**Kick-off: servo screw tightening module for gantry robots**

We sell assembly equipment through dealers to builders of screwdriving robots. They want a single-spindle, servo driven head that takes screws blown in through a hose and bolts to the Z slide of a gantry. Dealers set it up with hand tools. Volume is 400 a year. It is a mid-priced product, so cost counts, but not before reliability.

**Work**
- M4 screws, 8 to 12 mm long, 7 mm head, PH2; bits with a 1/4 inch shank (ISO 1173 E 6.3).
- 400 W: 1.27 N m continuous at 3,000 rpm. Final torque 0.8 to 3.2 N m.
- 60 N on the screw for as long as it turns.
- 65 mm stroke at up to 300 mm/s. The nose itself comes down the last 12 mm or more to the work. The bit can finish at least 4 mm below the nose.
- Driving depth adjustable by hand over at least 12 mm.
- Signals for "up", "down" and "depth reached".
- Three million screws between overhauls.
- Bit changed within two minutes, without resetting the nose.

**Room, leads and hoses apart**
- Modules stand side by side at 100 mm pitch.
- At most 130 mm deep from the slide's face, and 600 mm long with the bit fully out.
- At most 5.5 kg.

**Interfaces**
- Slide: M6 screws from behind, two rows 32 mm apart, six per row at 25 mm pitch. Two 5 mm pins stand 35 mm right of the pattern's centreline, one 49 mm above the top screws, one 11 mm below the bottom ones.
- 220 V AC; 24 V DC for signals. Air at 5 bar, 6 at most; blow air at 3 bar.
- Feed hose 10 mm outside, 8 mm inside.
- The host supplies servo drive, valves, feeder and stop circuit.

The module works indoors, among dust and thread chips. Processes and suppliers are open.

## Design

**1. What one screw asks of the head**

Power is 1.27 N m × 314 rad/s = 399 W, so a 400 W servo drives the bit directly, 1:1. Its 3.9 N m peak covers the 3.2 N m final torque and is the torque load case. The slimmest shank in the drive is the bit's 5 mm blade: 16 × 3,900 / (π × 5³) = 159 MPa, which S2 steel at 60 HRC, good for about 1,000 MPa in shear, carries. The PH2 tip is smaller still and is a wear part.

**2. The motor stays still and the bit travels**

A motor riding with the bit would add about 1.3 kg to the moving mass and flex its leads with every screw, three million times. I fix it to the head plate and let the drive shaft telescope. No moving part then carries a cable.

The shaft is 13 mm with two flats 8 mm apart, sliding in a broached sleeve with 0.2 mm play and grease. At 65 mm stroke, 20 mm of shaft is still in the sleeve, or 16 mm at the longest depth setting, lead-in chamfers included.

The price is friction. The flats drive on a lever of about 5 mm. With a friction coefficient of 0.1, drag is 0.1 × 1.27 / 0.005 = 25 N at rated torque and 64 N at 3.2 N m. A ball spline would drag far less, but costs more than I wanted to spend in a mid-priced head; section 12 shows why the flats don't suffice.

**3. Thrust from air, behind the motor**

A second servo with a screw would need another drive and force control. A 16 mm cylinder gives 201 mm² × 0.5 MPa = 100 N at 5 bar and 121 N at 6 bar, set by a regulator. Running in at rated torque needs 60 + 25 = 85 N. Lifting gives 86 N against about 24 N of weight and nose spring.

Beside the motor, which is 76 mm wide with its cable outlets, the cylinder would bring the width to about 96 mm of the 100 mm pitch and load the rail sideways. It stands 41 mm behind the spindle instead, 1.8 mm clear of the motor and in the rail's middle plane. The offset gives 121 × 0.041 = 5.0 N m on the guide block, or 250 N on a 20 mm lever, against a 7.8 kN guide.

**4. A cushion between piston and carriage**

The piston pushes the carriage through a spring that gives 35 N fitted and 130 N after 20 mm. That is more than the cylinder's 121 N, so the bit still floats at 6 bar, with about 2 mm of cushion left, and the piston need not follow the screw exactly. A spring a tenth weak gives only 117 N after 20 mm, so its drawing must demand over 121 N there. Stroke and cushion take at most 69 + 20 = 89 mm of the cylinder's 100.

The wire sees 8 × 121 × 11.2 / (π × 1.8³) = 592 MPa before curvature correction, with every screw. It is shot-peened.

**5. One rail for bit and nose**

Two rails would have to be aligned with each other. One size 15 rail, 270 mm long, guides two blocks: the upper carries the spindle, the lower the nose.

The nose hangs from the spindle bracket on a 6 mm rod, and a long spring pushes it down with 13 to 8 N. After 15 mm it meets a urethane buffer, with 2.5 mm of rail left under the block's wiper. The bit then goes on alone for 50 mm and ends about 4.4 mm below the jaws, which it holds slightly open.

**6. Depth and signals**

A collar clamped on the hanger rod stops the spindle bracket. It can be set for 40 to 54 mm of bit feed. Its M4 screw at 3 N m clamps with about 3,750 N, so the collar holds 2 × 0.15 × 3,750 = 1,125 N against the cylinder's 121 N. The carriage's blow at 300 mm/s, with no screw to slow it, has still to be worked out.

A flag on the carriage leaves a slot sensor 1 mm before the collar is met, and its slotted foot follows the collar's setting. Two reed switches on the cylinder report up and down.

**7. The bit's thrust kept out of the motor**

The shaft runs in two sealed 10 × 22 × 6 bearings. Thrust goes from the shaft's circlip through inner rings and spacer to the upper bearing, then through a bore circlip into housing and bracket. The lower outer ring floats, so the two bearings do not brace against each other. Only the telescope's drag reaches the motor's shaft.

**8. Catching the screw**

The screw arrives at 25° from the front. The bit waits 28 mm above the point where the two ways meet. The way is 7.3 mm wide in the inlet and 7.5 mm in the body, so no ledge catches the 7 mm head.

Two sprung jaws hold the head on 30° ramps until the bit pushes it through. Body and inlet tube are case-hardened, because bit and screws rub there. Two 4 mm vents let the blow air out.

Chips can plug the vents, and 3 bar then push the head with 11.5 N. Jaw springs of 0.9 mm wire give 28 N, which without friction holds a screw against only 8.9 N, and it would fly out. Wire of 1 mm fits the same pockets and gives 43 N, so the jaws hold 8.9 × 43 / 28 = 13.7 N. The bit needs as much, and friction on top, to open them. Running in at rated torque leaves 100 − 85 = 15 N for that at 5 bar, so with friction the screw can get slightly less than 60 N until its head is through; 6 bar leave 121 − 85 = 36 N. As a head passes, each spring gives about 59 N and its wire sees 8 × 59 × 4.8 / (π × 1³) = 721 MPa before curvature correction, so these springs are shot-peened too.

**9. Frame**

The cylinder lifts the 14 mm head plate 36 mm in front of the back plate's middle: 121 × 0.036 = 4.4 N m. On a section of 70 × 11 mm that is about 3 MPa. Stress is no issue, but the joint is only 12 mm deep, so a gusset ties the head plate 29 mm further forward.

**10. Making, at 400 a year**

This volume does not repay casting tools, so parts are cut from stock and their shapes allow for cutter radii.
- Milled 6061-T6, anodised: back plate, head plate, gusset, carriage plate, spindle bracket, nose bracket.
- Turned 6061-T6 with milled wings: bearing housing.
- 42CrMo4, hardened: drive sleeve and shaft, with ground fits; jaws.
- C45 hexagon bar, turned and broached: coupling.
- 16MnCr5: nose body and inlet tube, copper-brazed, then case-hardened as one.
- Turned stainless 303: push rod, rods, collar, spacer, nose tube. Latch sleeve in hardened 420.
- 1 mm stainless 304, laser cut and bent: flag.
- Coiled spring steel: five springs.
- Bought: servo motor, cylinder, flow controls, switches, sensor, rail with blocks, bearings, bush, buffers, bit, clips, fasteners.

**11. Assembly and service**

1. Rail, blocks and sensor onto the back plate; head plate on, screws snug.
2. Cylinder, push rod and cushion spring.
3. Spindle unit into its bracket, carriage plate and flag on; the whole over the push rod onto the upper block. Washer and screw under the push rod.
4. A hollow mandrel in the motor's seat centres the head plate on the shaft. Tighten, then drill and ream the dowel holes through the head plate into the back plate. Fit dowels and gusset.
5. Flow controls and switches; then the motor with coupling and sleeve, down over the greased shaft.
6. Spring rod, spring, nose bracket with hanger rod and collar, buffers.
7. Nose tube, bit, nose. Set height, collar and flag.

Motor and sensor leads leave fixed parts and end in plugs for the host. The 4 mm air tubes push into the flow controls, which are fixed too. The feed hose alone moves, with the nose, by 15 mm.

To change a bit, run the head down onto its collar and press stop, so that nothing can drop onto the hand. The latch sleeve then stands 28 mm above the nose tube, with room for fingers. Pull the feed hose off, screw the nose body off, lift the latch sleeve 3 mm and draw the bit down through the tube. If air has failed with the head up, open the hand vent of the host's check valve and push the head down first. The tube stays clamped and the body returns to its shoulder. The gantry must leave about 160 mm free below the tube.

**12. Check against the brief**

- Bit shank: met, E 6.3 socket. Slide pattern: met, 2 × 6 M6 at 32 and 25 mm, pins 35 mm right, 49 mm above and 11 mm below. Hose: met, 8 mm bore over a 9.5 mm end. Supplies: met, 220 V motor, 24 V sensors, air at 5 to 6 and 3 bar.
- Screws 8 to 12 mm long: the ways and jaws are sized for them; feeding and catching are to be tested.
- 400 W, 1.27 N m at 3,000 rpm: met by the motor's rating. 3.2 N m: met, peak 3.9.
- 60 N while turning: **missed at the top of the torque range.** Once the head is through the jaws, it holds up to 2.0 N m at 5 bar and about 3.0 N m at 6 bar. In the jaws it holds up to (100 − 60 − 13.7) / 20 = 1.3 N m at 5 bar, and less with their friction. At 3.2 N m, 36 N is left at 5 bar and 57 N at 6 bar. The brief wants 60 N on every screw, so a ball spline must replace the sleeve and flats, with well under 100 − 60 = 40 N of drag at 3.2 N m, as jaws, seals and wipers brake too. It costs more and has no play, so the rigid coupling must become one that takes up misalignment; both may lengthen the head, which has 600 − 537 = 63 mm to spare.
- Stroke 65 mm: met with the collar at 50. 300 mm/s: to be tested.
- Nose approach: met, 15 mm against 12. Bit below nose: met, about 4.4 mm at that setting and 8.4 mm with the collar at 54, against 4.
- Depth setting: met, 14 mm against 12. The lower reed switch must be moved with it, and with the air pressure, which sets how far the cushion is pressed in.
- Signals: met, by two reed switches for up and down, and the slot sensor for depth, 1 mm early.
- Width: met, 83 of 100 mm. Depth: met, 114 of 130 mm. Length: met, 533 of 600 mm, or 537 with the collar at 54.
- Mass: about 4.7 of 5.5 kg by estimate; to be weighed.
- Three million screws: to be tested, above all cushion spring, jaw springs and the telescope's ball spline.
- Bit change in two minutes: to be tested. Nose setting kept: met, by the clamped tube and the body's shoulder.
- Dust and chips: to be tested. Bearings are sealed and the guide blocks have wipers, but the telescope and the jaws are open.
- Set-up with hand tools: met, with hexagon keys, spanners and a screwdriver.
- Price: not costed; to be worked out before release, ball spline included.

Two weak spots remain. Without friction the jaws hold a screw against 13.7 N, while 3 bar on a plugged bore could push with 11.5 N. The sum leaves out the screw's speed, so catching must also be tested with the vents plugged.

The carriage has no brake either; when air fails, only a check valve on the host holds it up. If the tube between them comes off, bit and nose drop, so hands go to the nose only when the head is run down and stopped, as section 11 has it for the bit. The carriage then rests on its collar and the nose on its buffer. The host's check valve needs a hand vent for the air it traps. It must also move into the cylinder's lower port, so that no tube can come off between them; how it fits there with the flow control is still open and holds up release.

**13. Still to be drawn: full thrust**

The model that follows has neither the ball spline nor its coupling yet. Their sizes, and how the spline's nut is carried, have to be worked out. They hold up its release, because the brief wants 60 N up to 3.2 N m.

design.py (build123d, millimetres) builds the pieces and their assembly, and ends with product, the parts list, where each made piece names the folder of its shop programs. Its other words: bodies: what moves as one, the first standing still; joins: how the copies of a body hold; joints: a tree, each at 0 in the pose drawn; stops: copies that meet at the end of a range; loops: pins that close a linkage; followers: pushed along until they touch; springs: their two ends; cables: drawn only; order: each copy with the way it comes from, and how far; show: about six seconds of the product at work; stands: false if it is held, hung or bolted down; mounted: what a wall, door or bench holds; part_of: the larger machine; in_place: wound, tied or threaded where it sits; yearly: how many are made in a year; spec: the ratings, loads, sizes and flows of such a product; aside: pushed off its place meanwhile; drives: what moves each axis; tools: tool points with their payload; tolerances: datums, sizes and fits that matter, by piece. Part 1 of 3:

FILE: design.py
"""Servo screw tightening module: a blow-fed screwdriving head for the Z axis of a gantry.

The spindle runs on x = y = 0, with the rail and the back plate behind it (+y).
Heights named *_Z are measured from the underside of the head plate.
"""
import math
from collections import namedtuple

from build123d import *


# ---------------------------------------------------------------- travel
HEAD_HEIGHT = 350  # of the head plate over the tip of the nose
APPROACH = 15  # nose and bit go down together, as far as the rail allows
BIT_FEED = 50  # then the bit goes on alone, as far as the depth collar
STROKE = APPROACH + BIT_FEED
CUSHION = 20  # the piston's overtravel against its spring
CUSHION_USED = 14  # of it at 5 bar; 6 bar use 18
JAW_SWING = 15  # degrees
LATCH_LIFT = 3

# ---------------------------------------------------------------- fits and fasteners
SLIP = 0.02  # off a shaft or spigot that is pushed in by hand
RUN = 0.05  # off a shaft that slides or turns
PRESS = 0.02  # a pin's hole is reamed so much under; a bush is sold so much over its H7 seat
BEARING_PRESS = 0.01  # m5, under the inner rings; the outer rings slide into an H7 seat
LEAD = 0.5  # lead-in chamfer
CHAMFER = 0.3  # the same on small ends, and at the mouth of a fit
REAM_STOCK = 0.15  # a reamed hole is drilled so much smaller
POINT = math.tan(math.radians(31))  # height of a 118 degree drill point for each mm of radius
# metric thread: pitch, clearance hole, counterbore, head diameter, hexagon key
METRIC = {3: (0.5, 3.4, 6.5, 5.5, 2.5), 4: (0.7, 4.5, 8, 7, 3), 5: (0.8, 5.5, 9.5, 8.5, 4), 6: (1, 6.6, 11, 10, 5)}
M3_SINK, M4_SINK, M5_SINK = 3.5, 4.5, 5.5  # depth of a counterbore that takes the whole head
DOWEL_D, DOWEL_L = 4, 16
NUT_M6_H, WASHER_M6_H, WASHER_M4_H, WASHER_M3_H, LARGE_WASHER_H = 5.2, 1.6, 0.8, 0.5, 1

# ---------------------------------------------------------------- guide: low profile ball rail, size 15
RAIL_Y, RAIL_W, RAIL_H, RAIL_WAIST = 72, 15, 12.5, 11.5
RAIL_L, RAIL_PITCH, RAIL_END, RAIL_SINK = 270, 60, 15, 5.3
BLOCK_H, BLOCK_GAP, BLOCK_W, BLOCK_L, BLOCK_HOLES, BLOCK_TAP = 24, 4.5, 34, 40, 26, 6
CAP_L, WIPER_L = 6.5, 2
CAP_SCREWS, CAP_SCREW_D, CAP_SCREW_TAP = [(-12, -15), (12, -15)], 2, 3.5  # hold end cap and wiper
BLOCK_Y = RAIL_Y - BLOCK_H
CARRIAGE_Z, NOSE_Z = -64, -224  # middles of the two blocks
RAIL_SCREWS = [-RAIL_END - k * RAIL_PITCH for k in range(5)]
BLOCK_SCREWS = [(i * BLOCK_HOLES / 2, k * BLOCK_HOLES / 2) for k in (1, -1) for i in (-1, 1)]

# ---------------------------------------------------------------- back plate, head plate, gusset
BACK_LEFT, BACK_RIGHT, BACK_T, BACK_L = -25, 45, 12, 270
RAIL_GROOVE, RAIL_SEAT = 1, (-RAIL_W / 2, RAIL_W / 2 + 0.3)  # the rail is pushed against the left flank
BACK_FRONT = RAIL_Y - RAIL_GROOVE
BACK_REAR, BACK_MID = BACK_FRONT + BACK_T, BACK_FRONT + BACK_T / 2
HOST_SPAN, HOST_PITCH, HOST_ROWS, HOST_Z = 32, 25, 6, -99  # two rows of M6 for the host's slide
HOST_DOWELS = [(35, -50), (35, -235)]  # 5 H7, from behind
SPARE_HOLES = [(x, z) for x in (20, 40) for z in (-114, -159)]  # M3, for the customer's sensor brackets
GUSSET_SCREWS, SPARE_SIDE_Z = (-10, -35), -233
HEAD_T, HEAD_HALF, HEAD_CORNER, HEAD_LEFT, HEAD_R = 14, 31, 6, -37, 4.5
HEAD_SCREWS, HEAD_DOWELS = (-8, 15, 38), (4, 27)  # along the back plate's top
HEAD_BORE = 36  # the coupling passes
GUSSET_T, GUSSET_FRONT, GUSSET_NOSE, GUSSET_H = 10, 36, 13, 54
GUSSET_TOP_SCREW = (BACK_LEFT - GUSSET_T / 2, 48)

# ---------------------------------------------------------------- servo motor, frame 60: pilot 50 h7, holes on a 70 circle, shaft 14 x 30
MOTOR_W, MOTOR_PCD, MOTOR_PILOT, MOTOR_PILOT_H = 60, 70, 50, 3
MOTOR_EAR, MOTOR_FLANGE, MOTOR_BODY, MOTOR_SHIELD, MOTOR_L = 8, 20.5, 65, 74, 112  # from the flange's face
MOTOR_FLUTE = 5.25  # radius of the grooves over the four screws
MOTOR_BOLT = MOTOR_PCD / 2 / math.sqrt(2)
MOTOR_BOLTS = [(i * MOTOR_BOLT, k * MOTOR_BOLT) for i in (-1, 1) for k in (-1, 1)]
MOTOR_SHAFT, MOTOR_SHAFT_L = 14, 30
KEY_W, KEY_L, KEY_SUNK, KEY_DROP = 5, 20, 3, 18
STATOR_D, ROTOR_D, STATOR_END, WINDING = 54, 32, 52, 8
FRONT_BEARING, REAR_BEARING = (15, 35, 11), (10, 26, 8)  # 6202 and 6000
FRONT_BEARING_AT, REAR_BEARING_AT = 0.5, 65.5
ENCODER_D, ENCODER_H, DISC_AT = 42, 14, 82
COVER_SCREWS = [(-16, -26.5), (26.5, -16), (16, 26.5), (-26.5, 16)]
COVER_SCREW_AT, COVER_TAP = MOTOR_L - 4.5, 8
OUTLET_OUT, OUTLET_W, OUTLET_H, OUTLET_BOOT = 16, 17, 15, 12
EARTH_AT = (1, -3.2)  # under the power outlet
OUTLET_SCREWS, OUTLET_SEAT, OUTLET_TAP = [(2.5 - OUTLET_W / 2, z) for z in (5, -5)], 13, 4
POWER_OUTLET, ENCODER_OUTLET = (-6, 52), (3, 95)  # y, and height over the flange's face
LEAD_D, THIN_LEAD_D, CORE_D = 6, 3.2, 1.9  # the thin leads are sheathed, with two or three cores

# ---------------------------------------------------------------- air cylinder 16 x 100: nose M16 x 1.5, rod M6, ports M5
CYL_Y, CYL_BORE, CYL_STROKE, CYL_TUBE, CYL_L = 41, 16, 100, 17.3, 149
CYL_CAP, CYL_CAP_D, CYL_CAP_FLATS = 11, 20, 18.4
CYL_NOSE, CYL_NOSE_L, CYL_ROD, CYL_ROD_OUT, CYL_ROD_THREAD = 16, 17, 6, 22, 16
CYL_NUT_H, CYL_NUT_ROOM, CYL_NUT_SINK = 8, 34, 7
CYL_PORTS = (6.5, CYL_L - 6.5)  # over the head plate
ELBOW_TURNS = (-160, 155)  # degrees that each flow control is swivelled
SWITCH_AT, BAND_T = (CYL_L - 36, CYL_L - 36 - STROKE - CUSHION_USED), 0.5  # where the piston rests, up and down
ROD_NUT_Z = HEAD_T - CYL_ROD_OUT - 1.5 - NUT_M6_H  # clear of the thread's run-out

# ---------------------------------------------------------------- driver carriage
SLIDE_LEFT, SLIDE_RIGHT, RIB_H = -22, 19, 2  # the rib is the datum for the block
SLOT_W, SLOT_R = 16, 2.7
CARRIAGE_FRONT, CARRIAGE_TOP, CARRIAGE_LOW = 32, 20, -72  # from the block's middle
BRIDGE_TOP, BRIDGE_LOW, BRIDGE_HOLE = -14, -26, 6.5
LAP_Y, LAP_GAP = 35, 0.3
BRACKET_Z, SHELF_T, UPRIGHT_H, UPRIGHT_FRONT = -126, 10, 36, 27
BRACKET_LEFT, BRACKET_FRONT, BRACKET_CORNER = -26, -29, 9
EAR_RIGHT, EAR_FRONT, EAR_R = 34, 7, 3.5
LAP_TOP = BRACKET_Z + UPRIGHT_H + LAP_GAP - CARRIAGE_Z
LAP_X, LAP_SCREW_Z, LAP_DOWEL_Z = (-16, 14), -97.5, -131
PUSH_D, PUSH_TAIL, TOMMY_D, TOMMY_AT = 9, 6, 3, 22
PUSH_Z = ROD_NUT_Z - WASHER_M6_H
PUSH_L = PUSH_Z - (CARRIAGE_Z + BRIDGE_LOW)
PUSH_TAIL_L = BRIDGE_TOP - BRIDGE_LOW + CUSHION
ROD_TAP, PILOT_TAP = 13, 8  # M4 in a rod's end that takes a washer, M3 in one that stands on aluminium

# ---------------------------------------------------------------- depth sensor and its flag
FLAG_T, FLAG_X = 1, 27  # the blade's inner face
FLAG_FOOT, FLAG_WEB, FLAG_BLADE = 43, 52.5, 63  # y of the foot's edge, the web and the blade's edge
SENSOR_Z, SENSOR_HOLES, SENSOR_TAB = -85, (-76, -94), 3
SENSOR_X = FLAG_X + FLAG_T / 2
FLAG_Z = -132
FLAG_L = SENSOR_Z + STROKE - 1 - FLAG_Z  # its top leaves the beam 1 before the collar is met
FLAG_SCREW_Y, FLAG_SCREWS, FLAG_PAD = 46.5, (-114, -124), 4  # a key reaches them from the right, behind the nose spring
FEED_SETTINGS = (40, 54)  # the collar is set within this range, and the flag's slot follows it

# ---------------------------------------------------------------- nylon clips for the three sensor leads
P_CLIP_X, P_CLIP_W, P_CLIP_T, P_CLIP_SCREW, P_CLIP_END = 40, 10, 1.2, 9.5, 14.5  # screw and end from the lead's axis
P_CLIP_LEAD, P_CLIP_LEGS = THIN_LEAD_D / 2 + P_CLIP_T, 2 * P_CLIP_T + 0.2
HEAD_CLIPS = [(52, 1), (46, -1)]  # y of the upper and the lower switch's lead, and the side of each screw

# ---------------------------------------------------------------- spindle
COUPLING_AF, COUPLING_Z, COUPLING_L, COUPLING_SOCKET = 28, -28, 34, 11
KEYWAY_TO, SET_SCREW_L = 9.3, 5
KEY_SCREW_AT, SLEEVE_SCREW_AT, SLEEVE_SCREW_TURNS = 22, 5.5, (-60, 60)
SLEEVE_D, SLEEVE_Z, SLEEVE_BORE, SLEEVE_GUIDE_L = 20, -107, 13.5, 25  # bore and guide
SLEEVE_L = COUPLING_Z + COUPLING_SOCKET - SLEEVE_Z
SLEEVE_FLAT, SLEEVE_FLAT_L, OIL_HOLE, OIL_HOLE_AT = 9, 6, 4, 65
SHAFT_D, SHAFT_AF, SHAFT_L, SHAFT_COLLAR, SHAFT_TURN = 13, 8, 101, 4, -45  # over its shoulder; the flats stand so many degrees from the key
SHAFT_PLAY = 0.2  # in the sleeve, filled with MoS2 grease; the flats drive on a lever of 5, and drag 25 N at rated torque
CENTRE_D = 2.5  # 60 degree centre hole
BEARING, SPACER_D, SPACER_L, SPACER_EDGE = (10, 22, 6), 13, 7.5, 0.2  # 6900, sealed
JOURNAL_L = 2 * BEARING[2] + SPACER_L
HOUSING_D, HOUSING_TOP, HOUSING_EDGE = 32, 6, 1  # it stands so high over the bracket
WING_W, WING_H, WING_END, WING_CORNER, WING_ROOT, WING_SCREW = 10, 8, 26, 1.5, 3.5, 21  # the housing's two wings, under the bracket
HOUSING_END = -SHELF_T - WING_H
HOUSING_LIP, HOUSING_NECK, END_FLOAT = 1.5, 19.5, 0.2  # the upper bearing takes the thrust to the circlip; the lower one floats over the lip
SHAFT_Z = BRACKET_Z + HOUSING_END + HOUSING_LIP + END_FLOAT + JOURNAL_L  # the shaft's shoulder, on the upper bearing
CLIP_T, CLIP_GROOVE, CLIP_SLOT = 1, 9.6, 1.1  # DIN 471
BORE_CLIP_GROOVE, BORE_CLIP_LUG, BORE_CLIP_BACK, BORE_CLIP_GAP, BORE_CLIP_HOLE = 23, 4.2, 2.5, 5.1, 2  # DIN 472
HOLDER_D, HOLDER_END, LAND_END = 9.5, 43, 27  # below the shoulder
SOCKET_AF, SOCKET_L, SOCKET_CHIPS, SOCKET_LEAD = 6.45, 21, 7, 0.6  # takes a 1/4 inch shank, ISO 1173 E 6.3; the pilot hole runs on for the broach's chips
BALL_D, BALL_HOLE, BALL_DEPTH, BALL_LIP, BALL_AT = 2, 2.1, 1.35, 1.9, 31.5
LATCH_D, LATCH_L, LATCH_EDGE = 12, 12, 0.2
LATCH_LAND, LATCH_RECESS, LATCH_RECESS_L = 2.6, 10.8, 3.6
LATCH_TOP = LAND_END + LATCH_LIFT
RING_WIRE, RING_ROOM = 0.6, 10.2  # the ring lies in the sleeve's mouth, and is bare when that is lifted
RING_AT = LATCH_TOP + LATCH_L - RING_WIRE / 2
BIT_D, BIT_L, BIT_HEX, BIT_SHANK = 5, 160, 6.35, 25
BIT_Z = SHAFT_Z - HOLDER_END + SOCKET_L

# ---------------------------------------------------------------- nose carriage, rods and collar
NOSE_TOP, NOSE_THIN, NOSE_FRONT, NOTCH_LOW, SLOPE_TOP = 19, 40, 31, -1, -2  # from the block's middle
LEDGE = SLOPE_TOP - (NOSE_THIN - NOSE_FRONT)
NOSE_SHELF, CLAMP_H, CLAMP_R, CLAMP_EAR, CLAMP_SLIT = -29, 20, 12, -8, 1.5
CLAMP_SCREW_X, CLAMP_SCREWS = -17, (NOSE_SHELF - 5, NOSE_SHELF - 15)
ROD_D = 6  # ground bar, f7
SPRING_ROD, SPRING_ROD_L, SPRING_ROD_PILOT = (25, 38), 280, 5
HANGER, HANGER_L, HANGER_PILOT, HANGER_THREAD, HANGER_CHAMFER = (26, 16), 150, 3, 18, 0.7
HANGER_BUSH = (ROD_D, 8, SHELF_T)
BUFFER_D, BUFFER_H, BUFFER_ROOM = 13, 4, 14
STOP_Z = SPRING_ROD_PILOT - SPRING_ROD_L
BUFFER_RECESS = STOP_Z + BUFFER_H + APPROACH - (NOSE_Z + NOSE_SHELF - SHELF_T)
COLLAR_D, COLLAR_H, COLLAR_SLIT, COLLAR_SCREW, COLLAR_SEAT = 20, 10, 1, 6.2, -4  # its screw is tightened to 3 N m
COLLAR_Z = BRACKET_Z - SHELF_T - BIT_FEED - COLLAR_H

# ---------------------------------------------------------------- nose, for M4 screws 8 to 12 long with a 7 mm head; heights from the jaws' pivots
PIVOT_Z, PIVOT_X, PIVOT_D, PIVOT_L = -317, 10, 2.5, 14
TUBE_D, TUBE_L, TUBE_BORE, TUBE_FLATS, TUBE_FLATS_L, TUBE_TAP = 15, 51, 8, 13, 3, 12  # the bit's hexagon passes the bore
NECK_D, NECK_TOP, NECK_THREAD, NECK_PITCH, NECK_THREAD_L, NECK_RELIEF = 12, 23, 10, 1, 10, 8.4
BODY_W, BODY_TOP, BODY_WAIST, BODY_END, BODY_END_W, BODY_END_REAR = 13, 13, -11, -24, 9.2, 4.8
INLET_BORE, SCREW_BORE, JUNCTION = 7.3, 7.5, -16  # the screw's way widens at each joint, so that no ledge stops it
BIT_BORE = BIT_D + 0.2  # hardened; it guides the blade, which is no ground journal
VENT_D, VENTS = 4, (1, -5)  # let the blow air out at the rear, over the screw's head
INLET_ANGLE, INLET_D, INLET_FOOT, INLET_SOCKET, INLET_L, BEAK = 25, 9.5, 26, 6, 37, 8  # along the inlet from the junction; BEAK in front of it
BARBS, BARB_PITCH, BARB_W, BARB_D = 4, 3, 1, 9
LIP_D, LIP_L, FUNNEL_D, FUNNEL_L = 9, 4, 8.4, 6  # for a 10 x 8 polyurethane hose: the mouth is wider than its bore
SHIELD_W, SHIELD_KNEE, SHIELD_TIP, SHIELD_TIP_R, SHIELD_BEVEL = 11, 16, -3.5, 2, 30
LUG_T, LUG_R, PIVOT_PLAY = 5.9, 2.8, 0.1
JAW_R, JAW_T, JAW_TAIL, JAW_KNEE, JAW_TIP, JAW_TIP_R = 15, 12, 12.5, -3, -33, 3.5
JAW_EAR, JAW_FILLET, JAW_LEDGE, JAW_SPLIT = 3.2, 1.6, -25.6, 0.05
JAW_BORE, JAW_MOUTH, RAMP_ANGLE, RAMP_R = 4.2, 8.8, 30, 5  # the ramp is a trough, flatter than the screw's head, which bears on its middle
JAW_FLOOR, JAW_FORK, JAW_FORK_L = 13.1, 6.1, 9
JAW_SPRING_AT, JAW_SPRING_HOLE, JAW_SPRING_SINK, JAW_SPRING_FLOOR = 8.5, 6.1, 3, 13.6
TAIL_X = PIVOT_X + (BODY_W / 2 - PIVOT_X + JAW_TAIL * math.sin(math.radians(JAW_SWING))) / math.cos(math.radians(JAW_SWING))  # the tail meets the body at full swing

# ---------------------------------------------------------------- springs
Spring = namedtuple("Spring", "wire outer coils free fitted")
NOSE_SPRING = Spring(1.1, 9, 80, 270, -(NOSE_Z + LEDGE))  # 13 to 8 N; free, it is shorter than its rod
CUSHION_SPRING = Spring(1.8, 13, 16, 69, PUSH_Z - (CARRIAGE_Z + BRIDGE_TOP))  # shot-peened; 35 to 130 N, more than the cylinder gives: the bit always floats
JAW_SPRING = Spring(1, 5.8, 4.5, 12.2, JAW_SPRING_FLOOR - BODY_W / 2 + JAW_SPRING_SINK)  # shot-peened, ground ends; 43 N; the jaws hold a screw against 13.7 N, more than 3 bar give with the vents plugged
LATCH_SPRING = Spring(0.7, 11.8, 3, 14.5, LATCH_TOP - JOURNAL_L - CLIP_SLOT)

# ---------------------------------------------------------------- plugs on the coiled leads: where each lead enters, and its lean
POWER_PLUG, POWER_LEAN = (33, -21, -42), 20
ENCODER_PLUG, ENCODER_LEAN = (33, 12, -26), 10
HOOD_L, PLUG_L, POWER_HOOD, ENCODER_HOOD = 28, 17, (16, 14), (25, 16)
HOOD_SCREWS, HOOD_SCREW_L, HOOD_SINK = [(-4.8, -15), (4.8, -15)], 8, 1.6
SENSOR_PLUGS = [(54 + 7 * k, 38, -48 - 6 * k) for k in range(3)]
TIE, TIE_L, TIE_W = (48, -6, -24), 36, 18

UP, DOWN, FRONT, REAR, LEFT, RIGHT = (0, 0, 1), (0, 0, -1), (0, -1, 0), (0, 1, 0), (-1, 0, 0), (1, 0, 0)
ON_BASE = (Align.CENTER, Align.CENTER, Align.MIN)
HANGING = (Align.CENTER, Align.CENTER, Align.MAX)


# ================================================================ holes and sketches
# A hole starts at "at" and runs along "way". tap: (thread, depth); seat: (diameter, depth) of a counterbore;
# fit: reamed or bored H7 so deep, with a lead-in of lead; flat: milled, with a flat floor.
Drilling = namedtuple("Drilling", "at way d depth through tap seat fit flat lead", defaults=(False, None, None, 0, False, CHAMFER))


def clear(at, way, size, depth, sink=0):
    return Drilling(at, way, METRIC[size][1], depth, True, seat=(METRIC[size][2], sink) if sink else None)


def tapped(at, way, size, depth, through=False):
    pitch = METRIC[size][0]
    return Drilling(at, way, size - pitch, depth if through else depth + 3 * pitch, through, tap=(size, depth))


def reamed(at, way, d, depth, through=False):
    return Drilling(at, way, d, depth, True, fit=depth) if through else Drilling(at, way, d - REAM_STOCK, depth + 1.5, fit=depth + 0.5)


def pocket(at, way, d, depth, fit=False, through=False):
    return Drilling(at, way, d, depth, through, fit=depth * fit, flat=True)


def fit_diameter(hole):
    return hole.d if hole.through or hole.flat else hole.d + REAM_STOCK


def section(points, plane=Plane.XZ):
    """Half the section of a round piece, from (diameter, height) points."""
    with BuildSketch(plane) as sketch:
        with BuildLine():
            Polyline([(d / 2, z) for d, z in points], close=True)
        make_face()
    return sketch.sketch


def outline(plane, corners):
    """A polygon on a plane; a corner with a third number is rounded to that radius."""
    with BuildSketch(plane) as sketch:
        with BuildLine():
            Polyline([c[:2] for c in corners], close=True)
        make_face()
        for x, y, radius in (c for c in corners if len(c) == 3):
            fillet(sketch.vertices().sort_by_distance((x, y, 0))[0], radius)
    return sketch.sketch


def drill(holes):
    """Cuts each hole of a list into the piece that is being built."""
    for hole in holes:
        steps = [(fit_diameter(hole) + 2 * hole.lead, 0)] if hole.fit and hole.lead else []
        if hole.fit:
            steps += [(fit_diameter(hole), hole.lead), (fit_diameter(hole), hole.fit)]
        if hole.seat:
            steps += [(hole.seat[0], 0), hole.seat]
        if hole.tap:
            steps += [(hole.tap[0], hole.seat[1] if hole.seat else 0), hole.tap]
        reached = steps[-1][1] if steps else 0
        if reached < hole.depth:
            steps += [(hole.d, reached), (hole.d, hole.depth)]
        tip = hole.depth + (0 if hole.through or hole.flat else hole.d / 2 * POINT)
        mouth = Plane(hole.at, z_dir=hole.way)
        revolve(section([(0, 0), *steps, (0, tip)], Plane(hole.at, x_dir=mouth.x_dir, z_dir=-mouth.y_dir)), Axis(hole.at, hole.way), mode=Mode.SUBTRACT)


def block(xs, ys, zs, mode=Mode.ADD):
    """A box between two values on each axis."""
    with Locations((sum(xs) / 2, sum(ys) / 2, sum(zs) / 2)):
        Box(abs(xs[1] - xs[0]), abs(ys[1] - ys[0]), abs(zs[1] - zs[0]), mode=mode)


def barrel(d, z0, z1, mode=Mode.ADD, at=(0, 0)):
    """A cylinder along z between two heights."""
    with Locations((*at, (z0 + z1) / 2)):
        Cylinder(d / 2, abs(z1 - z0), mode=mode)


def hexagon(flats, z, turn=0):
    with BuildSketch(Plane.XY.offset(z)) as sketch:
        RegularPolygon(flats / 2, 6, major_radius=False, rotation=turn)
    return sketch.sketch


def across(y):
    """A plane for outlines in (x, z) at that y; its normal points to the front."""
    return Plane.XZ.offset(-y)


def beside(x):
    """A plane for outlines in (y, z) at that x; its normal points to the right."""
    return Plane.YZ.offset(x)


# ================================================================ frame
BACK_FACE_HOLES = [
    *[tapped((0, RAIL_Y, z), REAR, 4, BACK_T - RAIL_GROOVE, True) for z in RAIL_SCREWS],
    *[tapped((i * HOST_SPAN / 2, BACK_FRONT, HOST_Z - k * HOST_PITCH), REAR, 6, BACK_T, True) for i in (-1, 1) for k in range(HOST_ROWS)],
    *[tapped((x, BACK_FRONT, z), REAR, 3, BACK_T, True) for x, z in SPARE_HOLES + [(SENSOR_X, z) for z in SENSOR_HOLES]],
    tapped((P_CLIP_X, BACK_FRONT, SENSOR_Z + P_CLIP_SCREW), REAR, 4, BACK_T, True),
    *[reamed((x, BACK_REAR, z), FRONT, 5, 7) for x, z in HOST_DOWELS],
]
BACK_EDGE_HOLES = [
    *[tapped((x, BACK_MID, 0), DOWN, 5, 13.5) for x in HEAD_SCREWS],
    *[tapped((BACK_LEFT, BACK_MID, z), RIGHT, 4, 8) for z in (*GUSSET_SCREWS, SPARE_SIDE_Z)],
]
# The dowels' holes are drilled and reamed through the head plate into the back plate, once the spindle is lined up.
BACK_DOWEL_HOLES = [reamed((x, BACK_MID, 0), DOWN, DOWEL_D - PRESS, DOWEL_L / 2)._replace(lead=0) for x in HEAD_DOWELS]
HEAD_DOWEL_HOLES = [reamed((x, BACK_MID, HEAD_T), DOWN, DOWEL_D - PRESS, HEAD_T, True) for x in HEAD_DOWELS]


def make_back_plate():
    with BuildPart() as plate:
        block((BACK_LEFT, BACK_RIGHT), (BACK_FRONT, BACK_REAR), (-BACK_L, 0))
        block(RAIL_SEAT, (BACK_FRONT, RAIL_Y), (-BACK_L, 0), Mode.SUBTRACT)
        drill(BACK_FACE_HOLES + BACK_EDGE_HOLES + BACK_DOWEL_HOLES)
    return plate.part


HEAD_HOLES = [
    pocket((0, 0, HEAD_T), DOWN, MOTOR_PILOT, MOTOR_PILOT_H + 0.5, fit=True),
    pocket((0, 0, HEAD_T), DOWN, HEAD_BORE, HEAD_T, through=True),
    pocket((0, CYL_Y, HEAD_T), DOWN, CYL_NOSE + 0.2, HEAD_T, through=True),
    *[clear((x, y, HEAD_T), DOWN, 5, HEAD_T) for x, y in MOTOR_BOLTS],
    *[clear((x, y, HEAD_T), DOWN, 5, HEAD_T, M5_SINK) for x, y in [*((x, BACK_MID) for x in HEAD_SCREWS), GUSSET_TOP_SCREW]],
    *[tapped((P_CLIP_X, y + side * P_CLIP_SCREW, HEAD_T), DOWN, 4, 8) for y, side in HEAD_CLIPS],
    clear((*SPRING_ROD, HEAD_T), DOWN, 3, HEAD_T, M3_SINK),
    pocket((*SPRING_ROD, 0), UP, ROD_D + 0.1, SPRING_ROD_PILOT),
    pocket((0, CYL_Y, 0), UP, CYL_NUT_ROOM, CYL_NUT_SINK),
]


def make_head_plate():
    side, cut = HEAD_HALF, HEAD_HALF - HEAD_CORNER
    with BuildPart() as plate:
        extrude(outline(Plane.XY, [(-cut, -side), (cut, -side), (side, -cut), (side, side, HEAD_R), (BACK_RIGHT, side, HEAD_R), (BACK_RIGHT, BACK_REAR),
                                   (HEAD_LEFT, BACK_REAR), (HEAD_LEFT, side, 1.4), (-side, side, HEAD_R), (-side, -cut)]), HEAD_T, UP)
        drill(HEAD_HOLES + HEAD_DOWEL_HOLES)
    return plate.part


GUSSET_HOLES = [*[clear((-GUSSET_T, BACK_MID, z), RIGHT, 4, GUSSET_T, M4_SINK) for z in GUSSET_SCREWS], tapped((-GUSSET_T / 2, GUSSET_TOP_SCREW[1], 0), DOWN, 5, 13.5)]


def make_gusset():
    with BuildPart() as gusset:
        extrude(outline(beside(0), [(GUSSET_FRONT, 0), (GUSSET_FRONT, -GUSSET_NOSE), (BACK_FRONT, -GUSSET_H), (BACK_REAR, -GUSSET_H), (BACK_REAR, 0)]), GUSSET_T, LEFT)
        drill(GUSSET_HOLES)
    return gusset.part


# ================================================================ driver carriage
CARRIAGE_HOLES = [
    *[clear((x, CARRIAGE_FRONT, z), REAR, 4, BLOCK_Y - CARRIAGE_FRONT, M4_SINK) for x, z in BLOCK_SCREWS],
    *[tapped((x, LAP_Y, LAP_SCREW_Z - CARRIAGE_Z), REAR, 4, BLOCK_Y - LAP_Y, True) for x in LAP_X],
    *[reamed((x, LAP_Y, LAP_DOWEL_Z - CARRIAGE_Z), REAR, DOWEL_D + 2 * SLIP, BLOCK_Y - LAP_Y, True) for x in LAP_X],  # with room for the error in both pitches
    *[tapped((SLIDE_RIGHT, FLAG_SCREW_Y, z - CARRIAGE_Z), LEFT, 3, 7.5) for z in FLAG_SCREWS],
    Drilling((0, CYL_Y, BRIDGE_TOP), DOWN, BRIDGE_HOLE, BRIDGE_TOP - BRIDGE_LOW, True),
]


def make_carriage_plate():
    slot = SLOT_W / 2
    with BuildPart() as plate:
        extrude(outline(across(BLOCK_Y), [
            (SLIDE_LEFT, CARRIAGE_LOW), (-slot, CARRIAGE_LOW), (-slot, BRIDGE_LOW, SLOT_R), (slot, BRIDGE_LOW, SLOT_R), (slot, CARRIAGE_LOW), (SLIDE_RIGHT, CARRIAGE_LOW),
            (SLIDE_RIGHT, CARRIAGE_TOP), (slot, CARRIAGE_TOP), (slot, BRIDGE_TOP, SLOT_R), (-slot, BRIDGE_TOP, SLOT_R), (-slot, CARRIAGE_TOP), (SLIDE_LEFT, CARRIAGE_TOP),
        ]), BLOCK_Y - CARRIAGE_FRONT, FRONT)
        block((SLIDE_LEFT, -BLOCK_W / 2), (BLOCK_Y, BLOCK_Y + RIB_H), (BRIDGE_LOW, CARRIAGE_TOP))
        block((slot, SLIDE_RIGHT), (BLOCK_Y, BLOCK_Y + RIB_H), (FLAG_SCREWS[1] - FLAG_PAD - CARRIAGE_Z, FLAG_SCREWS[0] + FLAG_PAD - CARRIAGE_Z))  # pad for the flag's screws
        block((SLIDE_LEFT, SLIDE_RIGHT), (CARRIAGE_FRONT, LAP_Y), (CARRIAGE_LOW, LAP_TOP), Mode.SUBTRACT)  # lap for the spindle bracket
        drill(CARRIAGE_HOLES)
    return plate.part


BRACKET_HOLES = [
    pocket((0, 0, -SHELF_T), UP, HOUSING_D, SHELF_T, fit=True, through=True),
    *[tapped((0, side * WING_SCREW, -SHELF_T), UP, 5, SHELF_T, True) for side in (-1, 1)],
    reamed((*HANGER, 0), DOWN, HANGER_BUSH[1], SHELF_T, True),
    *[clear((x, UPRIGHT_FRONT, LAP_SCREW_Z - BRACKET_Z), REAR, 4, LAP_Y - UPRIGHT_FRONT, M4_SINK) for x in LAP_X],
    *[reamed((x, LAP_Y, LAP_DOWEL_Z - BRACKET_Z), FRONT, DOWEL_D - PRESS, DOWEL_L / 2) for x in LAP_X],
]


def make_spindle_bracket():
    with BuildPart() as bracket:
        extrude(outline(Plane.XY, [
            (BRACKET_LEFT, LAP_Y), (BRACKET_LEFT, BRACKET_FRONT + BRACKET_CORNER), (BRACKET_LEFT + BRACKET_CORNER, BRACKET_FRONT), (SLIDE_RIGHT, BRACKET_FRONT),
            (SLIDE_RIGHT, EAR_FRONT, EAR_R), (EAR_RIGHT, EAR_FRONT), (EAR_RIGHT, UPRIGHT_FRONT), (SLIDE_RIGHT, UPRIGHT_FRONT, EAR_R), (SLIDE_RIGHT, LAP_Y),
        ]), SHELF_T, DOWN)
        block((BRACKET_LEFT, SLIDE_RIGHT), (UPRIGHT_FRONT, LAP_Y), (0, UPRIGHT_H))
        drill(BRACKET_HOLES)
    return bracket.part


FLAG_SLOT = [z - FLAG_Z + BIT_FEED - feed for z, feed in zip(FLAG_SCREWS, FEED_SETTINGS)]  # heights of its two ends


def make_flag():
    """A foot on the carriage's side, a web, and a blade that runs in the sensor's slot."""
    foot, web, blade = SLIDE_RIGHT + FLAG_T, FLAG_WEB + FLAG_T, FLAG_X + FLAG_T
    with BuildPart() as flag:
        extrude(outline(Plane.XY, [(SLIDE_RIGHT, FLAG_FOOT), (foot, FLAG_FOOT), (foot, FLAG_WEB, FLAG_T), (blade, FLAG_WEB, 2 * FLAG_T), (blade, FLAG_BLADE),
                                   (FLAG_X, FLAG_BLADE), (FLAG_X, web, FLAG_T), (SLIDE_RIGHT, web, 2 * FLAG_T)]), FLAG_L, UP)
        with BuildSketch(beside(SLIDE_RIGHT)):
            with Locations((FLAG_SCREW_Y, sum(FLAG_SLOT) / 2)):
                SlotCenterToCenter(FLAG_SLOT[0] - FLAG_SLOT[1], METRIC[3][1], rotation=90)
        extrude(amount=FLAG_T, mode=Mode.SUBTRACT)
    return flag.part


PUSH_OUTSIDE = [(PUSH_TAIL - 2 * CHAMFER, -PUSH_L), (PUSH_TAIL, CHAMFER - PUSH_L), (PUSH_TAIL, PUSH_TAIL_L - PUSH_L),
                (PUSH_D, PUSH_TAIL_L - PUSH_L), (PUSH_D, -CHAMFER), (PUSH_D - 2 * CHAMFER, 0)]
PUSH_HOLES = [tapped((0, 0, 0), DOWN, CYL_ROD, 11.5), tapped((0, 0, -PUSH_L), UP, 4, ROD_TAP)]
TOMMY_HOLE = Drilling((PUSH_D / 2, 0, -TOMMY_AT), LEFT, TOMMY_D, PUSH_D, True)  # a pin in it holds the rod while its nut is locked


def make_push_rod():
    """Lengthens the piston rod and guides the cushion spring; its shoulder ends the cushion's travel."""
    with BuildPart() as rod:
        revolve(section([(0, -PUSH_L), *PUSH_OUTSIDE, (0, 0)]), Axis.Z)
        drill([*PUSH_HOLES, TOMMY_HOLE])
    return rod.part


# ================================================================ spindle
COUPLING_CORNER = COUPLING_AF / math.cos(math.radians(30))
COUPLING_BEVEL = (COUPLING_CORNER + 1 - (COUPLING_AF - 1)) / 2 * math.tan(math.radians(30))
COUPLING_OUTSIDE = [(COUPLING_AF - 1, 0), (COUPLING_CORNER + 1, COUPLING_BEVEL), (COUPLING_CORNER + 1, COUPLING_L - COUPLING_BEVEL), (COUPLING_AF - 1, COUPLING_L)]
COUPLING_INSIDE = [(SLEEVE_D + 2 * LEAD, 0), (SLEEVE_D, LEAD), (SLEEVE_D, COUPLING_SOCKET), (MOTOR_SHAFT, COUPLING_SOCKET),
                   (MOTOR_SHAFT, COUPLING_L - LEAD), (MOTOR_SHAFT + 2 * LEAD, COUPLING_L)]


def inward(turn, radius, z):
    """A point on a round piece, so many degrees from +x, and the way from there to the axis."""
    c, s = math.cos(math.radians(turn)), math.sin(math.radians(turn))
    return (radius * c, radius * s, z), (-c, -s, 0)


COUPLING_HOLES = [tapped(*inward(turn, COUPLING_AF / 2, z), 4, SET_SCREW_L, True) for turn, z in [(0, KEY_SCREW_AT), *((t, SLEEVE_SCREW_AT) for t in SLEEVE_SCREW_TURNS)]]


def make_coupling():
    with BuildPart() as coupling:
        extrude(hexagon(COUPLING_AF, 0, 30), COUPLING_L)
        revolve(section(COUPLING_OUTSIDE + COUPLING_INSIDE[::-1]), Axis.Z, mode=Mode.INTERSECT)
        block((0, KEYWAY_TO), (-KEY_W / 2, KEY_W / 2), (COUPLING_SOCKET, COUPLING_L), Mode.SUBTRACT)  # keyway to DIN 6885
        drill(COUPLING_HOLES)
    return coupling.part


SLEEVE_OUTSIDE = [(SLEEVE_D - SLIP - 2 * LEAD, 0), (SLEEVE_D - SLIP, LEAD), (SLEEVE_D - SLIP, SLEEVE_L - LEAD), (SLEEVE_D - SLIP - 2 * LEAD, SLEEVE_L)]
GUIDE_D, GUIDE_AF = SHAFT_D + SHAFT_PLAY, SHAFT_AF + SHAFT_PLAY
SLEEVE_MOUTH = [(GUIDE_D + 2 * LEAD, 0), (GUIDE_AF, (GUIDE_D - GUIDE_AF) / 2 + LEAD)]
SLEEVE_FLAT_AT = SLEEVE_L - COUPLING_SOCKET + SLEEVE_SCREW_AT
SLEEVE_HOLES = [Drilling(*inward(-120, SLEEVE_D / 2, OIL_HOLE_AT), OIL_HOLE, SLEEVE_D / 2 - SLEEVE_BORE / 2 + 1, True)]


def sleeve_guide():
    """The broached hole: round, with two flats."""
    with BuildSketch() as sketch:
        Circle(GUIDE_D / 2)
        Rectangle(GUIDE_AF, SLEEVE_D, rotation=SHAFT_TURN, mode=Mode.INTERSECT)
    return sketch.sketch


def make_drive_sleeve():
    """Turns with the motor; the shaft's two flats slide in its lower end."""
    with BuildPart() as sleeve:
        revolve(section([*SLEEVE_OUTSIDE, (SLEEVE_BORE, SLEEVE_L), (SLEEVE_BORE, SLEEVE_GUIDE_L), (GUIDE_AF, SLEEVE_GUIDE_L - (SLEEVE_BORE - GUIDE_AF) / 2 * POINT), *SLEEVE_MOUTH[::-1]]), Axis.Z)
        extrude(sleeve_guide(), SLEEVE_GUIDE_L, mode=Mode.SUBTRACT)
        for turn in SLEEVE_SCREW_TURNS:  # flats for the set screws
            with Locations(Rot(0, 0, turn) * Pos(SLEEVE_D / 2, 0, SLEEVE_FLAT_AT)):
                Box(SLEEVE_D - 2 * SLEEVE_FLAT, SLEEVE_D, SLEEVE_FLAT_L, mode=Mode.SUBTRACT)
        drill(SLEEVE_HOLES)  # lets grease in and air out
    return sleeve.part


HOLDER_FIT, LAND_D, JOURNAL_D = HOLDER_D - 0.1, BEARING[0] - RUN, BEARING[0] + BEARING_PRESS  # the land leads the bearings onto the journal
SHAFT_OUTSIDE = [(HOLDER_FIT - 2 * CHAMFER, -HOLDER_END), (HOLDER_FIT, CHAMFER - HOLDER_END), (HOLDER_FIT, -LAND_END), (LAND_D, -LAND_END), (LAND_D, -JOURNAL_L),
                 (JOURNAL_D, -JOURNAL_L), (JOURNAL_D, 0), (SHAFT_D, 0)]
SHAFT_TOP = [(SHAFT_D, SHAFT_L - (SHAFT_D - SHAFT_AF) / 2 - LEAD), (SHAFT_AF - 2 * LEAD, SHAFT_L)]
SHAFT_GROOVES = [(CLIP_GROOVE, -JOURNAL_L - CLIP_SLOT, -JOURNAL_L), (HOLDER_FIT - RING_WIRE, -RING_AT - RING_WIRE / 2, -RING_AT + RING_WIRE / 2)]
SOCKET_HOLE = Drilling((0, 0, -HOLDER_END), UP, SOCKET_AF, SOCKET_L + SOCKET_CHIPS)
BALL_HOLES = [Drilling(*inward(0, HOLDER_D / 2, -BALL_AT), *hole) for hole in ((BALL_HOLE, BALL_DEPTH), (BALL_LIP, (HOLDER_D - SOCKET_AF) / 2, True))]


def make_drive_shaft():
    """Two flats above its shoulder, the bearings' journal below, and the bit's socket at the end."""
    with BuildPart() as shaft:
        revolve(section([(0, -HOLDER_END), *SHAFT_OUTSIDE, *SHAFT_TOP, (CENTRE_D, SHAFT_L), (0, SHAFT_L - CENTRE_D / 2 / math.tan(math.radians(30)))]), Axis.Z)
        for side in (-1, 1):
            block((side * SHAFT_AF / 2, side * SHAFT_D), (-SHAFT_D, SHAFT_D), (SHAFT_COLLAR, SHAFT_L), Mode.SUBTRACT)
        for d, z0, z1 in SHAFT_GROOVES:
            revolve(section([(d, z0), (SHAFT_D, z0), (SHAFT_D, z1), (d, z1)]), Axis.Z, mode=Mode.SUBTRACT)
        extrude(hexagon(SOCKET_AF, -HOLDER_END, 30), SOCKET_L, mode=Mode.SUBTRACT)
        revolve(section([(0, -HOLDER_END), (SOCKET_AF + 2 * SOCKET_LEAD, -HOLDER_END), (SOCKET_AF, SOCKET_LEAD - HOLDER_END), (0, SOCKET_LEAD - HOLDER_END)]), Axis.Z, mode=Mode.SUBTRACT)
        drill([SOCKET_HOLE, *BALL_HOLES])  # the lip keeps the ball out of the empty socket
    return shaft.part


SPACER_BORE = BEARING[0] + 0.1
SPACER_OUTSIDE = [(SPACER_D - 2 * SPACER_EDGE, 0), (SPACER_D, SPACER_EDGE), (SPACER_D, SPACER_L - SPACER_EDGE), (SPACER_D - 2 * SPACER_EDGE, SPACER_L)]


def make_bearing_spacer():
    """Stands between the inner rings, so that no pressing force passes through the balls."""
    with BuildPart() as spacer:
        revolve(section([(SPACER_BORE, 0), *SPACER_OUTSIDE, (SPACER_BORE, SPACER_L)]), Axis.Z)
    return spacer.part


SPIGOT_D, SEAT_D, SEAT_Z = HOUSING_D - SLIP, BEARING[1] + SLIP, HOUSING_END + HOUSING_LIP
HOUSING_OUTSIDE = [(SPIGOT_D, HOUSING_END), (SPIGOT_D, HOUSING_TOP - HOUSING_EDGE), (SPIGOT_D - 2 * HOUSING_EDGE, HOUSING_TOP)]
HOUSING_INSIDE = [(SEAT_D + 2 * CHAMFER, HOUSING_TOP), (SEAT_D, HOUSING_TOP - CHAMFER), (SEAT_D, SEAT_Z), (HOUSING_NECK, SEAT_Z), (HOUSING_NECK, HOUSING_END)]
BORE_CLIP_Z = SHAFT_Z - BRACKET_Z
WING_HOLES = [clear((0, side * WING_SCREW, HOUSING_END), UP, 5, WING_H) for side in (-1, 1)]


def make_bearing_housing():
    """Goes up through the spindle bracket, and is screwed to it by its wings."""
    with BuildPart() as housing:
        revolve(section([(0, HOUSING_END), *HOUSING_OUTSIDE, (0, HOUSING_TOP)]), Axis.Z)
        with BuildSketch(Plane.XY.offset(HOUSING_END)):
            RectangleRounded(WING_W, 2 * WING_END, WING_CORNER)
        extrude(amount=WING_H)
        fillet([edge for edge in housing.edges().filter_by(Axis.Z) if abs(edge.center().X) < WING_W and abs(edge.center().Y) < HOUSING_D / 2], WING_ROOT)
        revolve(section([(0, HOUSING_TOP), *HOUSING_INSIDE, (0, HOUSING_END)]), Axis.Z, mode=Mode.SUBTRACT)
        barrel(BORE_CLIP_GROOVE, BORE_CLIP_Z, BORE_CLIP_Z + CLIP_SLOT, Mode.SUBTRACT)
        drill(WING_HOLES)
    return housing.part


LATCH_OUTSIDE = [(LATCH_D - 2 * LATCH_EDGE, -LATCH_L), (LATCH_D, LATCH_EDGE - LATCH_L), (LATCH_D, -LATCH_EDGE), (LATCH_D - 2 * LATCH_EDGE, 0)]
LATCH_MOUTH = [(RING_ROOM, -LATCH_L), (RING_ROOM, RING_WIRE - LATCH_L), (HOLDER_D, RING_WIRE - LATCH_L)]
LATCH_RELIEF = [(HOLDER_D, -LATCH_LAND - LATCH_RECESS_L), (LATCH_RECESS, -LATCH_LAND - LATCH_RECESS_L), (LATCH_RECESS, -LATCH_LAND - (LATCH_RECESS - HOLDER_D) / 2), (HOLDER_D, -LATCH_LAND)]
LATCH_INSIDE = [*LATCH_MOUTH, *LATCH_RELIEF, (HOLDER_D, 0)]


def make_latch_sleeve():
    """Its land holds the ball in the bit's groove; pushed up, its recess lets the ball out."""
    with BuildPart() as sleeve:
        revolve(section(LATCH_OUTSIDE + LATCH_INSIDE[::-1]), Axis.Z)
    return sleeve.part


# ================================================================ nose carriage
NOSE_LOW = NOSE_SHELF - SHELF_T
NOSE_HOLES = [
    reamed((0, 0, NOSE_SHELF), DOWN, TUBE_D, CLAMP_H, True),
    *[clear((x, NOSE_THIN, z), REAR, 4, BLOCK_Y - NOSE_THIN, M4_SINK) for x, z in BLOCK_SCREWS[:2]],
    *[clear((x, NOSE_FRONT, z), REAR, 4, BLOCK_Y - NOSE_FRONT, M4_SINK + 1) for x, z in BLOCK_SCREWS[2:]],
    *[tapped((CLAMP_SCREW_X, CLAMP_EAR, z), REAR, 4, CLAMP_R - CLAMP_EAR, z < NOSE_LOW)._replace(seat=(METRIC[4][1], -CLAMP_EAR)) for z in CLAMP_SCREWS],
    clear((*SPRING_ROD, NOSE_LOW), UP, ROD_D, LEDGE - NOSE_LOW)._replace(seat=(BUFFER_ROOM, BUFFER_RECESS)),
    clear((*HANGER, NOSE_LOW), UP, 3, SHELF_T, M3_SINK),
    pocket((*HANGER, NOSE_SHELF), DOWN, ROD_D + 0.1, HANGER_PILOT),
]


def make_nose_bracket():
    with BuildPart() as bracket:
        extrude(outline(beside(SLIDE_LEFT), [(BLOCK_Y, NOSE_LOW), (BLOCK_Y, NOSE_TOP), (NOSE_THIN, NOSE_TOP), (NOSE_THIN, SLOPE_TOP), (NOSE_FRONT, LEDGE), (NOSE_FRONT, NOSE_LOW)]), EAR_RIGHT - SLIDE_LEFT, RIGHT)
        block((SLIDE_RIGHT, EAR_RIGHT), (NOSE_FRONT, BLOCK_Y), (LEDGE, NOSE_TOP), Mode.SUBTRACT)  # the spring's seat
        extrude(outline(across(BLOCK_Y), [(-SLOT_W / 2, NOTCH_LOW, SLOT_R), (SLOT_W / 2, NOTCH_LOW, SLOT_R), (SLOT_W / 2, NOSE_TOP), (-SLOT_W / 2, NOSE_TOP)]), BLOCK_Y - NOSE_THIN, FRONT, mode=Mode.SUBTRACT)
        block((SLIDE_LEFT, -BLOCK_W / 2), (BLOCK_Y, BLOCK_Y + RIB_H), (NOSE_LOW, NOSE_TOP))
        extrude(outline(Plane.XY.offset(NOSE_LOW), [(SLIDE_LEFT, NOSE_FRONT), (SLIDE_LEFT, 0), (CLAMP_R, 0), (CLAMP_R, EAR_FRONT, EAR_R), (EAR_RIGHT, EAR_FRONT), (EAR_RIGHT, NOSE_FRONT)]), SHELF_T, UP)
        with BuildSketch(Plane.XY.offset(NOSE_SHELF)) as clamp:
            Circle(CLAMP_R)
            Polygon((SLIDE_LEFT, CLAMP_EAR), (0, CLAMP_EAR), (0, 0), (CLAMP_R, 0), (CLAMP_R, CLAMP_R), (SLIDE_LEFT, CLAMP_R), align=None)
            fillet(clamp.vertices().sort_by_distance((-CLAMP_R, CLAMP_EAR, 0))[0], EAR_R - 0.3)
        extrude(amount=-CLAMP_H)
        drill(NOSE_HOLES)
        block((SLIDE_LEFT, 0), (-CLAMP_SLIT / 2, CLAMP_SLIT / 2), (NOSE_SHELF - CLAMP_H, NOSE_SHELF), Mode.SUBTRACT)
    return bracket.part


def rod_outside(length, top=CHAMFER):
    return [(ROD_D - 2 * CHAMFER, 0), (ROD_D, CHAMFER), (ROD_D, length - top), (ROD_D - 2 * top, length)]


SPRING_ROD_HOLES = [tapped((0, 0, 0), UP, 4, ROD_TAP), tapped((0, 0, SPRING_ROD_L), DOWN, 3, PILOT_TAP)]
HANGER_HOLE = tapped((0, 0, 0), UP, 3, PILOT_TAP)


def make_spring_rod():
    with BuildPart() as rod:
        revolve(section([(0, 0), *rod_outside(SPRING_ROD_L), (0, SPRING_ROD_L)]), Axis.Z)
        drill(SPRING_ROD_HOLES)
    return rod.part


def make_hanger_rod():
    with BuildPart() as rod:
        revolve(section([(0, 0), *rod_outside(HANGER_L, HANGER_CHAMFER), (0, HANGER_L)]), Axis.Z)  # M6 at the top, for the two nuts
        drill([HANGER_HOLE])
    return rod.part


COLLAR_OUTSIDE = [(COLLAR_D - 2 * LEAD, 0), (COLLAR_D, LEAD), (COLLAR_D, COLLAR_H - LEAD), (COLLAR_D - 2 * LEAD, COLLAR_H)]
COLLAR_HOLES = [
    reamed((0, 0, COLLAR_H), DOWN, ROD_D, COLLAR_H, True),
    pocket((COLLAR_SCREW, -COLLAR_D / 2, COLLAR_H / 2), REAR, METRIC[4][2], COLLAR_D / 2 + COLLAR_SEAT),  # counterbore for the screw's head; its cheeks carry the ear
    tapped((COLLAR_SCREW, COLLAR_SEAT, COLLAR_H / 2), REAR, 4, COLLAR_D / 2 - COLLAR_SEAT, True)._replace(seat=(METRIC[4][1], -COLLAR_SEAT)),
]


def make_depth_collar():
    with BuildPart() as collar:
        revolve(section([(0, 0), *COLLAR_OUTSIDE, (0, COLLAR_H)]), Axis.Z)
        drill(COLLAR_HOLES)
        block((0, COLLAR_D), (-COLLAR_SLIT / 2, COLLAR_SLIT / 2), (0, COLLAR_H), Mode.SUBTRACT)
    return collar.part


# ================================================================ nose
TUBE_OUTSIDE = [(TUBE_D - SLIP - 2 * LEAD, 0), (TUBE_D - SLIP, LEAD), (TUBE_D - SLIP, TUBE_L - LEAD), (TUBE_D - SLIP - 2 * LEAD, TUBE_L)]
TUBE_THREAD = Drilling((0, 0, 0), UP, NECK_THREAD - NECK_PITCH, TUBE_TAP + 3 * NECK_PITCH, tap=(NECK_THREAD, TUBE_TAP))


def make_nose_tube():
    """Slides and turns in the clamp to set the nose. It stays clamped while the nose is screwed off and the bit is changed through it."""
    with BuildPart() as tube:
        revolve(section([(TUBE_BORE, 0), *TUBE_OUTSIDE, (TUBE_BORE + 2 * LEAD, TUBE_L), (TUBE_BORE, TUBE_L - LEAD)]), Axis.Z)
        drill([TUBE_THREAD])
        for side in (-1, 1):  # spanner flats
            block((-TUBE_D, TUBE_D), (side * TUBE_FLATS / 2, side * TUBE_D), (0, TUBE_FLATS_L), Mode.SUBTRACT)
    return tube.part


INLET = Pos(0, 0, JUNCTION) * Rot(INLET_ANGLE, 0, 0)  # z runs up the inlet
BEAK_FACE = Plane(INLET * Pos(0, -BEAK, 0) * Rot(90, 0, 0))  # x across, y up the inlet

def on_inlet(along, front=0):
    """(y, z) of a point so far up the inlet from the junction, and so far in front of its axis."""
    return tuple((INLET * Pos(0, -front, along)).position)[1:]


def shield():
    """The beak's flat front: two long arcs that run into a round tip."""
    half, drop = SHIELD_W / 2, SHIELD_KNEE - SHIELD_TIP
    radius = (half**2 + drop**2 - SHIELD_TIP_R**2) / (2 * (half - SHIELD_TIP_R))
    turn = math.asin(drop / (radius - SHIELD_TIP_R))
    tip = (SHIELD_TIP_R * math.cos(turn), SHIELD_TIP - SHIELD_TIP_R * math.sin(turn))
    with BuildSketch(BEAK_FACE) as sketch:
        with BuildLine():
            Polyline((-half, SHIELD_KNEE), (-half, INLET_FOOT + BEAK), (half, INLET_FOOT + BEAK), (half, SHIELD_KNEE))
            for side in (-1, 1):
                TangentArc((side * half, SHIELD_KNEE), (side * tip[0], tip[1]), tangent=(0, -1))
            ThreePointArc((-tip[0], tip[1]), (0, SHIELD_TIP - SHIELD_TIP_R), tip)
        make_face()
    return sketch.sketch


NECK_END = NECK_TOP + NECK_THREAD_L
NECK_OUTSIDE = [(NECK_D, BODY_TOP), (NECK_D, NECK_TOP), (NECK_RELIEF, NECK_TOP), (NECK_RELIEF, NECK_TOP + 2 * NECK_PITCH), (NECK_THREAD, NECK_TOP + 2 * NECK_PITCH),
                (NECK_THREAD, NECK_END - 0.7), (NECK_THREAD - 1.4, NECK_END)]
DOWN_INLET = (0, math.sin(math.radians(INLET_ANGLE)), -math.cos(math.radians(INLET_ANGLE)))
BIT_WAY = Drilling((0, 0, NECK_END), DOWN, BIT_BORE, NECK_END - JUNCTION, True)
SCREW_WAY = Drilling((0, 0, BODY_END), UP, SCREW_BORE, JUNCTION - BODY_END + 2.5)  # it takes away the ledge that the inlet's drill leaves
BODY_HOLES = [
    Drilling((0, *on_inlet(INLET_FOOT)), DOWN_INLET, SCREW_BORE, INLET_FOOT - 0.5, seat=(INLET_D + 0.1, INLET_SOCKET)),  # the socket has room for the braze
    *[reamed((side * PIVOT_X, LUG_T / 2, 0), FRONT, PIVOT_D + PIVOT_PLAY, LUG_T, True) for side in (-1, 1)],
    *[Drilling((0, BODY_W / 2, z), FRONT, VENT_D, BODY_W / 2, True) for z in VENTS],
    *[pocket((side * BODY_W / 2, 0, JAW_SPRING_AT), (-side, 0, 0), JAW_SPRING_HOLE, JAW_SPRING_SINK) for side in (-1, 1)],
]


def make_nose_body():
    """The bit comes down the middle and the screw down the inlet; a lug on each side carries a jaw."""
    half, slope, bevel = BODY_W / 2, math.radians(INLET_ANGLE), 4
    throat = on_inlet(INLET_FOOT, (half - INLET_FOOT * math.sin(slope)) / math.cos(slope))
    chin = on_inlet((BODY_END - JUNCTION + BEAK * math.sin(slope)) / math.cos(slope), BEAK)
    with BuildPart() as body:
        extrude(outline(beside(0), [chin, (BODY_END_REAR, BODY_END), (half, BODY_WAIST), (half, BODY_TOP), (-half, BODY_TOP), throat, on_inlet(INLET_FOOT, BEAK)]), half, both=True)
        for side in (-1, 1):
            extrude(outline(across(0), [(side * half, BODY_WAIST), (side * BODY_END_W / 2, BODY_END), (side * half, BODY_END)]), JAW_R, both=True, mode=Mode.SUBTRACT)
        flat = shield().face()
        wide = Face(flat.outer_wire().offset_2d(bevel / math.tan(math.radians(SHIELD_BEVEL)), Kind.INTERSECTION)).translate(-BEAK_FACE.z_dir * bevel)
        add(Solid.extrude(wide, BEAK_FACE.z_dir * (bevel + 1)) - loft([flat, wide], ruled=True, mode=Mode.PRIVATE), mode=Mode.SUBTRACT)  # the bevel round the beak
        with BuildSketch(across(0)):
            SlotCenterToCenter(2 * PIVOT_X, 2 * LUG_R)
        extrude(amount=LUG_T / 2, both=True)
        revolve(section([(0, BODY_TOP), *NECK_OUTSIDE, (BIT_BORE + 2 * LEAD, NECK_END), (0, NECK_END - BIT_BORE / 2 - LEAD)]), Axis.Z)
        drill([BIT_WAY, SCREW_WAY, *BODY_HOLES])
    return body.part


INLET_GROOVES = [(BARB_D, INLET_L - k * BARB_PITCH - BARB_W, INLET_L - k * BARB_PITCH) for k in range(2, BARBS + 2)]
INLET_OUTSIDE = [(INLET_D - 2 * CHAMFER, 0), (INLET_D, CHAMFER), (INLET_D, INLET_L - LIP_L), (LIP_D, INLET_L)]
INLET_FUNNEL = [(FUNNEL_D, INLET_L), (INLET_BORE, INLET_L - FUNNEL_L)]


def make_inlet_tube():
    """The feeder's hose is stretched over its grooved end, whose funnel runs out to a thin lip."""
    with BuildPart() as tube:
        revolve(section([(INLET_BORE, 0), *INLET_OUTSIDE, *INLET_FUNNEL]), Axis.Z)
        for d, z0, z1 in INLET_GROOVES:
            revolve(section([(d, z0), (INLET_D + 1, z0), (INLET_D + 1, z1), (d, z1)]), Axis.Z, mode=Mode.SUBTRACT)
    return tube.part


JAW_BACK = [(2 * JAW_TIP_R, JAW_TIP), (2 * JAW_R, JAW_KNEE), (2 * JAW_R, JAW_TAIL)]
RAMP_SLOPE, RAMP_L = math.radians(RAMP_ANGLE), 12
